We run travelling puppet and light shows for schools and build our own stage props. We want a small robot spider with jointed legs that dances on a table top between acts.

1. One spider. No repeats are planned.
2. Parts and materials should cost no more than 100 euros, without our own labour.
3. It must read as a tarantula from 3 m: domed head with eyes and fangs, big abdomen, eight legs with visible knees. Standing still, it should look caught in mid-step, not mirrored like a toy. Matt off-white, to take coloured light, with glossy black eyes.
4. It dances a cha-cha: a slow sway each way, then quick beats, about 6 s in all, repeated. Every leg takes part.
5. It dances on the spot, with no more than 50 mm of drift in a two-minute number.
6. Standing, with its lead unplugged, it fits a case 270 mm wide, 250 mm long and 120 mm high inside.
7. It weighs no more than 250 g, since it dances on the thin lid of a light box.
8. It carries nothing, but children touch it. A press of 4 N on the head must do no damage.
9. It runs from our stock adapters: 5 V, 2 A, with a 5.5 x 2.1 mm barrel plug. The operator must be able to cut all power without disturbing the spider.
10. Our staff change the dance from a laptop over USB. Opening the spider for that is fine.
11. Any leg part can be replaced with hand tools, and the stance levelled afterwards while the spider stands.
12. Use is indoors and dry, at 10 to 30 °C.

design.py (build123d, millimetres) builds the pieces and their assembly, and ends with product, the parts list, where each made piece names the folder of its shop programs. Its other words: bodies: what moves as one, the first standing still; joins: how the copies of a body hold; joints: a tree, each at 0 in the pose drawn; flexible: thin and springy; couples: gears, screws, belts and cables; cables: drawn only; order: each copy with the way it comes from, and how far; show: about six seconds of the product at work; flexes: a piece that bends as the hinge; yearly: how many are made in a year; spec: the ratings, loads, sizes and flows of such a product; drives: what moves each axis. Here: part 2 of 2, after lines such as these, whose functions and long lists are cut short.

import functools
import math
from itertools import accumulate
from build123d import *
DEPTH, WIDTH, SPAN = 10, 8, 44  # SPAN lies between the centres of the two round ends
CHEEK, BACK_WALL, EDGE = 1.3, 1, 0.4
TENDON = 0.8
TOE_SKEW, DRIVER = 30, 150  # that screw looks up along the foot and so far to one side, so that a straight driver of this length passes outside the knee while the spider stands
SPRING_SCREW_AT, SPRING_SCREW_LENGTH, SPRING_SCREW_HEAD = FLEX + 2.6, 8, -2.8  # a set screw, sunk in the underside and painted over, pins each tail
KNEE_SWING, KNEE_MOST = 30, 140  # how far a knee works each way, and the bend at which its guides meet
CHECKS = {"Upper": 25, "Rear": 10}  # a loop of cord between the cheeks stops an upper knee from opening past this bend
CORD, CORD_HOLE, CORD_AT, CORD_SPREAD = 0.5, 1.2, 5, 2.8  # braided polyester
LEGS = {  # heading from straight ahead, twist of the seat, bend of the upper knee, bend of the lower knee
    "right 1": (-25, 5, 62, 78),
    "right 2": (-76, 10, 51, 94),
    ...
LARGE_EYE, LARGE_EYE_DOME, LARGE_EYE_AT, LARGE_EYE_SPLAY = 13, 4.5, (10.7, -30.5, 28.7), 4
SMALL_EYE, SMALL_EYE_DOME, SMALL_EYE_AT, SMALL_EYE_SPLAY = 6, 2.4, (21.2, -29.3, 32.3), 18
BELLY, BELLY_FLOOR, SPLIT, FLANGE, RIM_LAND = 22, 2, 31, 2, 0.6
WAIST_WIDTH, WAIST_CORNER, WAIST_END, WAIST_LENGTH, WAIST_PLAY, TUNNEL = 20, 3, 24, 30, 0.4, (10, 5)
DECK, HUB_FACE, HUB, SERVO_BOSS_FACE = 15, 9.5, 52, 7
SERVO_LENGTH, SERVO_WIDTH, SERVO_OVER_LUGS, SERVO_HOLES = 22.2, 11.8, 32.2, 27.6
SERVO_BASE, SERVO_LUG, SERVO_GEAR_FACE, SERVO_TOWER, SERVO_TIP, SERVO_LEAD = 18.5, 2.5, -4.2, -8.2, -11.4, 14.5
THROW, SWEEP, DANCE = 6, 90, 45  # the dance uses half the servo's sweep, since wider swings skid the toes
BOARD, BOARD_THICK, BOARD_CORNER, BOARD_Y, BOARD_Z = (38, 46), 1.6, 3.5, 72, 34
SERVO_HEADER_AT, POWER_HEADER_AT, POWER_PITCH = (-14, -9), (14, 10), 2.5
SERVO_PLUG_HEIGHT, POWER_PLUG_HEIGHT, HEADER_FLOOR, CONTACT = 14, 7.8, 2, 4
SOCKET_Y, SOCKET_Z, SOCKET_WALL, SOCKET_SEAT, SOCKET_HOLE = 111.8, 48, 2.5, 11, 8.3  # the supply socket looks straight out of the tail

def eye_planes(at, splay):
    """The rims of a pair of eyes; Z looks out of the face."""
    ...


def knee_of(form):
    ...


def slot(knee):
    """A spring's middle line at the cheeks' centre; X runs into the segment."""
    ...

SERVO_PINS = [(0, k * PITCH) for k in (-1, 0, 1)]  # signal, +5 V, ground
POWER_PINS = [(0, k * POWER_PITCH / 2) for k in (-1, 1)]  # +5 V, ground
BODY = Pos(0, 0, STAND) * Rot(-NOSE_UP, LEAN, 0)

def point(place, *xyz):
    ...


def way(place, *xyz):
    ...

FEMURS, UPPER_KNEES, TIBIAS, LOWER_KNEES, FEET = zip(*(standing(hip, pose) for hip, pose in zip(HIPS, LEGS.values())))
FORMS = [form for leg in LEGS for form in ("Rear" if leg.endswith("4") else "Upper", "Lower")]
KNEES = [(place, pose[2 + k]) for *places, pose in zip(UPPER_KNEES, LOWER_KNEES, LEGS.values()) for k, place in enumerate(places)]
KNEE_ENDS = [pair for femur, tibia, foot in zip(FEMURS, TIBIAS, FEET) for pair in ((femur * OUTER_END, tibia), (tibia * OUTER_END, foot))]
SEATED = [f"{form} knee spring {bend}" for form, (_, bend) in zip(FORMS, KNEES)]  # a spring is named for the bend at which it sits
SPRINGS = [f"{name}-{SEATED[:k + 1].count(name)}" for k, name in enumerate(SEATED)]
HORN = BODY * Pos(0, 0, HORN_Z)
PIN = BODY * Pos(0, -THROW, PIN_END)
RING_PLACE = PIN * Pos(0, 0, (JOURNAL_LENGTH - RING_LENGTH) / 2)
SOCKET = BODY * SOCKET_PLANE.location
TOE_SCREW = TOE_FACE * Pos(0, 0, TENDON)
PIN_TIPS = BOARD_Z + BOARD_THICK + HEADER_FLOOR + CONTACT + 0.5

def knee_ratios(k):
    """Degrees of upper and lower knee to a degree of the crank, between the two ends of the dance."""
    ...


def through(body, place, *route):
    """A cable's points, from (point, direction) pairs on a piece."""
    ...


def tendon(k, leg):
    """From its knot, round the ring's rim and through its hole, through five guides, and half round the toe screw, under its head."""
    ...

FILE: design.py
def check_cord(k, leg):
    """A loop through two holes in the femur and two in the tibia, tied snug with the knee held at its check. It lies slack between the cheeks; the knot is left out"""
    side, route = CORD_SPREAD / 2, []
    for body, end, onward in zip(("body", f"tibia {leg}"), KNEE_ENDS[2 * k], (1, -1)):
        route += through(body, end, ((CORD_AT, side, BACK_WALL - DEPTH / 2), (0.3, 0, -1)), ((CORD_AT, 0, -DEPTH / 2 - 1.5 * CORD), (0, -1, 0)), ((CORD_AT, -side, BACK_WALL - DEPTH / 2), (-0.3, 0, 1)))
        route += through(body, UPPER_KNEES[k], ((0, onward * side, -1.5), (onward, 0, 0)))
    return {"d": CORD, "finish": "#8a8880 plastic", "through": [*route, route[0]]}


def wire(d, colour, *route):
    """A wire inside the body."""
    return {"d": d, "finish": f"{colour} plastic", "through": through("body", BODY, *route)}


def servo_wire(k, colour):
    """Through the waist, up in front of the board, and in an arch down into the plug."""
    x, side = (SERVO_HEADER_AT[0], (k - 1) * 1.2)
    y, top, tunnel = BOARD_Y + SERVO_HEADER_AT[1] + SERVO_PINS[k][1], BOARD_Z + BOARD_THICK + HEADER_FLOOR + SERVO_PLUG_HEIGHT, (BELLY + SPLIT) / 2
    front = BOARD_Y - BOARD[1] / 2 - 3
    return wire(1.1, colour, ((side, SERVO_WIDTH / 2 + 0.4, DECK + SERVO_LEAD), (0, 1, 0)), ((side, WAIST_END - 3, tunnel), (0, 1, 0)), ((side, front - 6, tunnel), (0, 1, 0)), ((side, front, tunnel + 6), (0, 0, 1)),
                ((side, front, top - 9), (0, 0, 1)), ((side - 1, front + 8, top + 1), (-0.3, 1, 0.4)), ((x + 5, y, top + 5), (-1, 0, 0)), ((x, y, top), (0, 0, -1)), ((x, y, PIN_TIPS), (0, 0, -1)))


def power_wire(k, colour):
    """From the socket to the plug, with a bight that lets the abdomen be lifted and unplugged."""
    x, y, top = POWER_HEADER_AT[0], BOARD_Y + POWER_HEADER_AT[1] + POWER_PINS[k][1], BOARD_Z + BOARD_THICK + HEADER_FLOOR + POWER_PLUG_HEIGHT
    side, high = 2 - 4 * k, top + 6.5 + 2.5 * k
    return wire(1.3, colour, ((side, SOCKET_Y - 13, SOCKET_Z), (0, -1, 0)), ((side, BOARD_Y, high), (0, -1, 0)), (((x + side) / 2, BOARD_Y - (x - side) / 2, high), (1, 0, 0)), ((x, BOARD_Y, high), (0, 1, 0)),
                ((x, y - high + top + 1, high), (0, 1, 0)), ((x, y, top + 1), (0, 0, -1)), ((x, y, PIN_TIPS), (0, 0, -1)))


# ---------------------------------------------------------------- product

WHITE = "#e2dfd6 paint"
UP, DOWN = way(BODY, 0, 0, 1), way(BODY, 0, 0, -1)
SERVO_NAME = "MG90S micro servo, metal gears, 4.8-6 V, 0.18 N m, 180 degrees"
RATIOS = [ratio for k in range(len(LEGS)) for ratio in knee_ratios(k)]
KNEE_NAMES = [f"{knee} knee {leg}" for leg in LEGS for knee in ("upper", "lower")]
KNEE_BODIES = [pair for leg in LEGS for pair in (("body", f"tibia {leg}"), (f"tibia {leg}", f"foot {leg}"))]
KNEE_COPIES = [pair for n in range(1, 9) for pair in ((f"Femur-{n}", f"Tibia-{n}"), (f"Tibia-{n}", f"Foot-{n}"))]


def copies(name, first, last):
    return [f"{name}-{n}" for n in range(first, last + 1)]


def put(names, direction, travel):
    return {"put": names if isinstance(names, list) else [names], "from": direction, "travel": travel}


def leg_steps(k, leg):
    """The leg is pushed together and pinned aside, and its check cord is tied; then it is laid in its seat and screwed on."""
    steps, below = [{"put": [f"Femur-{k + 1}"]}], way(FEMURS[k], 0, 0, -1)
    for knee in (2 * k, 2 * k + 1):
        inner, outer = (end * slot(knee_of(FORMS[knee])) for end in KNEE_ENDS[knee])
        steps += [put(SPRINGS[knee], way(inner, -1, 0, 0), 26), put(f"Spring screw-{2 * knee + 1}", way(inner, 0, 0, -1), 12)]
        steps += [put(KNEE_COPIES[knee][1], way(outer, 1, 0, 0), 26), put(f"Spring screw-{2 * knee + 2}", way(outer, 0, 0, -1), 12)]
    return [{"group": f"leg {leg}", "steps": steps}, {"put": [f"@leg {leg}"], "path": [[2 * v for v in below], [20 * v for v in way(FEMURS[k], 1, 0, -0.2)]]}, put(copies("Hip screw", 2 * k + 1, 2 * k + 2), below, 18)]


product = {
    "name": "Cha-Cha Tarantula",
    "yearly": 1,
    "pieces": {
        "Chassis": {"folder": "chassis", "material": "PETG", "finish": "black plastic"},
        "Head": {"folder": "head", "material": "PLA", "finish": WHITE},
        "Fangs": {"folder": "fangs", "material": "PLA", "finish": WHITE},
        "Large eye": {"folder": "large_eye", "material": "acrylic", "finish": "#060608 plastic"},
        "Small eye": {"folder": "small_eye", "material": "acrylic", "finish": "#060608 plastic"},
        "Belly": {"folder": "belly", "material": "PLA", "finish": WHITE},
        "Abdomen": {"folder": "abdomen", "material": "PLA", "finish": WHITE},
        "Femur": {"folder": "femur", "material": "PETG", "finish": WHITE},
        "Tibia": {"folder": "tibia", "material": "PETG", "finish": WHITE},
        "Foot": {"folder": "foot", "material": "PETG", "finish": WHITE},
        **{name: {"folder": name.lower().replace(" ", "_"), "material": "stainless spring steel 301", "finish": WHITE, "flexible": True} for name in sorted(set(SEATED))},
        "Crank": {"folder": "crank", "material": "PETG", "finish": "black plastic"},
        "Crank sleeve": {"folder": "crank_sleeve", "material": "free-cutting steel 11SMnPb30", "finish": "blackened steel"},
        "Tendon ring": {"folder": "tendon_ring", "material": "acetal (POM)", "finish": "black plastic"},
        "Pin washer": {"folder": "pin_washer", "material": "steel DC01", "finish": "blackened steel"},
        "Board": {"folder": "board", "material": "FR4", "finish": "green plastic"},
        "Servo case": {"bought": SERVO_NAME, "material": "PC", "finish": "#23233a plastic", "grams": 12},
        "Servo output": {"bought": SERVO_NAME, "material": "brass", "finish": "brass", "grams": 1.4, "threads": [{"male": False, "d": 2, "pitch": 0.4, "from": [0, 0, SERVO_TIP], "to": [0, 0, SERVO_TIP + 4.5]}]},
        "Horn": {"bought": "one-armed servo horn, 21-tooth spline", "material": "PA6", "finish": "black plastic", "grams": 0.2},
        "Controller": {"bought": "Arduino Nano module, 5 V", "material": "FR4", "finish": "#14598c plastic", "grams": 7},
        "Servo header": {"bought": "shrouded pin header, 3 x 2.54, 3 A", "material": "PA6", "finish": "black plastic", "grams": 0.4},
        "Servo plug": {"bought": "keyed servo plug, 3 x 2.54, 3 A", "material": "PA6", "finish": "black plastic", "grams": 0.4},
        "Power header": {"bought": "JST XH header B2B-XH-A, 3 A", "material": "PA6", "finish": "white plastic", "grams": 0.3},
        "Power plug": {"bought": "JST XH plug XHP-2, 3 A", "material": "PA6", "finish": "white plastic", "grams": 0.2},
        "Socket": {"bought": "JACK 5.5x2.1"},
        "Socket nut": {"bought": "panel nut M8 x 1, 10 across flats", "material": "brass", "finish": "nickel", "grams": 0.6, "threads": [{"male": False, "d": 8, "pitch": 1, "from": [0, 0, 0], "to": [0, 0, 2]}]},
        "Dowel": {"bought": "ISO2338 2x6"},
        "Crank insert": {"bought": "INSERT M2.5x4"},
        "Horn screw": {"bought": "ISO7045 M2x8"},  # it and the pin screw go in with a thread lock that spares plastics
        "Pin screw": {"bought": "ISO7380 M2.5x12", "finish": "blackened steel"},
        "Short screw": {"bought": "TAPPING 2.2x6.5"},
        "Long screw": {"bought": "TAPPING 2.2x9.5"},
        "Hip screw": {"bought": "TAPPING 2.2x13"},
        "Toe screw": {"bought": "TAPPING 2.2x6.5", "finish": WHITE},
        "Spring screw": {"bought": "cone-point set screw M2 x 8, ISO 4027", "material": "stainless steel 304", "finish": WHITE, "grams": 0.14, "threads": [{"male": True, "d": 2, "pitch": -0.4, "from": [0, 0, 0], "to": [0, 0, -SPRING_SCREW_LENGTH]}]},  # it forms its thread in the PETG
    },
    "bodies": {
        "body": ["Chassis-1"],
        "crank": ["Servo output-1", "Horn-1", "Crank-1", "Horn screw-1", "Crank insert-1", "Crank sleeve-1", "Pin washer-1", "Pin screw-1"],
        "ring": ["Tendon ring-1"],
        **{f"tibia {leg}": [f"Tibia-{k + 1}", SPRINGS[2 * k], *copies("Spring screw", 4 * k + 2, 4 * k + 3)] for k, leg in enumerate(LEGS)},
        **{f"foot {leg}": [f"Foot-{k + 1}", SPRINGS[2 * k + 1], f"Spring screw-{4 * k + 4}", f"Toe screw-{k + 1}"] for k, leg in enumerate(LEGS)},
    },
    "joins": [
        ["Crank insert-1", "Crank-1", "press"],  # its knurl is melted in
        ["Horn-1", "Servo output-1", "press"],  # a push fit on the spline, which carries the torque
        *[[piece, "Head-1", "glue"] for piece in ("Large eye-1", "Large eye-2", "Small eye-1", "Small eye-2", "Dowel-1", "Dowel-2", "Fangs-1", "Belly-1")],
        *[[part, "Board-1", "solder"] for part in ("Controller-1", "Servo header-1", "Power header-1")],
        ["Servo plug-1", "Servo header-1", "press"],  # both plugs hold by their sprung contacts and pull off by hand
        ["Power plug-1", "Power header-1", "press"],
    ],
    "joints": [
        {"name": "crank", "type": "hinge", "on": "body", "moves": "crank", "at": point(HORN, 0, 0, 0), "axis": UP, "range": [-SWEEP, SWEEP]},
        {"name": "ring", "type": "hinge", "on": "crank", "moves": "ring", "at": point(RING_PLACE, 0, 0, 0), "axis": UP},
        # A knee has no pin: its spring bends, and the cheeks roll on each other. The hinge stands between their rims
        *[{"name": name, "type": "hinge", "on": on, "moves": moves, "at": point(place, 0, 0, 0), "axis": way(place, 0, 1, 0), "range": [max(-KNEE_SWING, CHECKS.get(form, 0) - bend), min(KNEE_SWING, KNEE_MOST - bend)], "flexes": spring}
          for name, (on, moves), (place, bend), form, spring in zip(KNEE_NAMES, KNEE_BODIES, KNEES, FORMS, SPRINGS)],
    ],
    "couples": [
        {"follows": "ring", "drive": "crank", "ratio": -1, "cable": True},
        *[{"follows": name, "drive": "ring", "ratio": -ratio, "cable": True} for name, ratio in zip(KNEE_NAMES, RATIOS)],
    ],
    "drives": [{"joint": "crank", "by": ["Servo case-1", "Servo output-1"], "rated": 0.07, "peak": 0.18, "speed": 600, "brake": False}],
    # One rail: 5 V, 2 A from a plug-in adapter with a 2 A cord switch in its lead, through the socket in the tail and a 1.1 A resettable fuse on the board.
    # The cord switch is the stop and cuts everything. It lies on the table, since a finger would push the spider away before a switch on its body gave
    # Controller: 5 V, 30 mA, through its pins in the board. It is programmed with the abdomen off and the servo unplugged.
    # Servo (motor, driver and potentiometer in one case): 5 V, 0.3 A at work and 1 A stalled, with 50 Hz pulses from D9, through its own three-wire lead and the waist.
    # That lead is 250 long, and its spare length, which lies coiled in the head, is left out
    # There is no brake, fan or other sensor.
    "cables": [
        *[tendon(k, leg) for k, leg in enumerate(LEGS)],
        {"d": TENDON, "finish": "#2c302e plastic", "through": through("ring", PIN, ((3.2, 9.2, 2.2), (-0.5, 0, -1)), ((1.2, 8, -2), (0, -0.5, -1)), ((4, 5, -6.3), (0.6, -0.4, -1)))},
        *[check_cord(k, leg) for k, leg in enumerate(LEGS)],
        *[servo_wire(k, colour) for k, colour in enumerate(("orange", "red", "brown"))],
        *[power_wire(k, colour) for k, colour in enumerate(("red", "black"))],
    ],
    "order": [
        {"put": ["Chassis-1"]},
        put(["Servo case-1", "Servo output-1"], UP, 20),
        put(copies("Long screw", 1, 2), UP, 25),
        put("Horn-1", DOWN, 15),
        {"group": "crank", "steps": [{"put": ["Crank-1"]}, put("Crank insert-1", DOWN, 6)]},
        put("@crank", DOWN, 15),
        put("Horn screw-1", DOWN, 15),
        put("Crank sleeve-1", DOWN, 10),
        put("Tendon ring-1", DOWN, 6),  # with the eight tendons tied on
        put("Pin washer-1", DOWN, 5),
        put("Pin screw-1", DOWN, 15),
        *[step for k, leg in enumerate(LEGS) for step in leg_steps(k, leg)],
        {"group": "shell", "steps": [
            {"put": ["Belly-1"]},
            {"group": "board", "steps": [{"put": ["Board-1"]}, put(["Controller-1", "Servo header-1", "Power header-1"], UP, 10)]},
            put("@board", UP, 15),
            put(copies("Short screw", 1, 4), UP, 15),
            put("Head-1", way(BODY, 0, -1, 0), 15),
            *[put(f"{name}-{n + 1}", way(BODY * plane.location, 0, 0, 1), 8) for name, at, splay in (("Large eye", LARGE_EYE_AT, LARGE_EYE_SPLAY), ("Small eye", SMALL_EYE_AT, SMALL_EYE_SPLAY)) for n, plane in enumerate(eye_planes(at, splay))],
            put(copies("Dowel", 1, 2), DOWN, 6),
            put("Fangs-1", DOWN, 10),
        ]},
        put("@shell", UP, 35),  # the servo's plug is fed through the waist as the shell comes down
        put(copies("Long screw", 3, 6), DOWN, 25),
        put("Servo plug-1", UP, 10),
        {"group": "abdomen", "steps": [{"put": ["Abdomen-1"]}, put("Socket-1", way(SOCKET, 0, 0, 1), 15), {"put": ["Socket nut-1"], "path": [[18 * v for v in way(SOCKET, 0, 0, -1)], [30 * v for v in DOWN]]}]},
        put("Power plug-1", UP, 10),
        put("@abdomen", UP, 35),
        put(copies("Long screw", 7, 9), DOWN, 15),
        # The tendons are set last, with the servo centred and the spider tried on its feet. Slackening a toe screw lets that leg be trimmed again.
        *[put(f"Toe screw-{n}", way(foot * TOE_SCREW, 0, 0, 1), DRIVER) for n, foot in enumerate(FEET, 1)],
    ],
    "show": [  # a slow sway each way, then cha-cha-cha
        {"move": {"crank": share * DANCE}, "seconds": seconds}
        for share, seconds in ((1, 0.9), (-1, 1.4), (1, 0.7), (0, 0.4), (1, 0.4), (-1, 0.7), (0, 0.4), (-1, 0.4), (0, 0.7))
    ],
    "spec": {
        "grams": 190,
        "size": [230, None, 105],
        "volts": 5,
        "watts": 5,
        "work": [{"drive": "crank", "by": "motor", "out": "lower knee right 2", "travel": 30, "newtons": 25, "rated": 70}],
    },
}
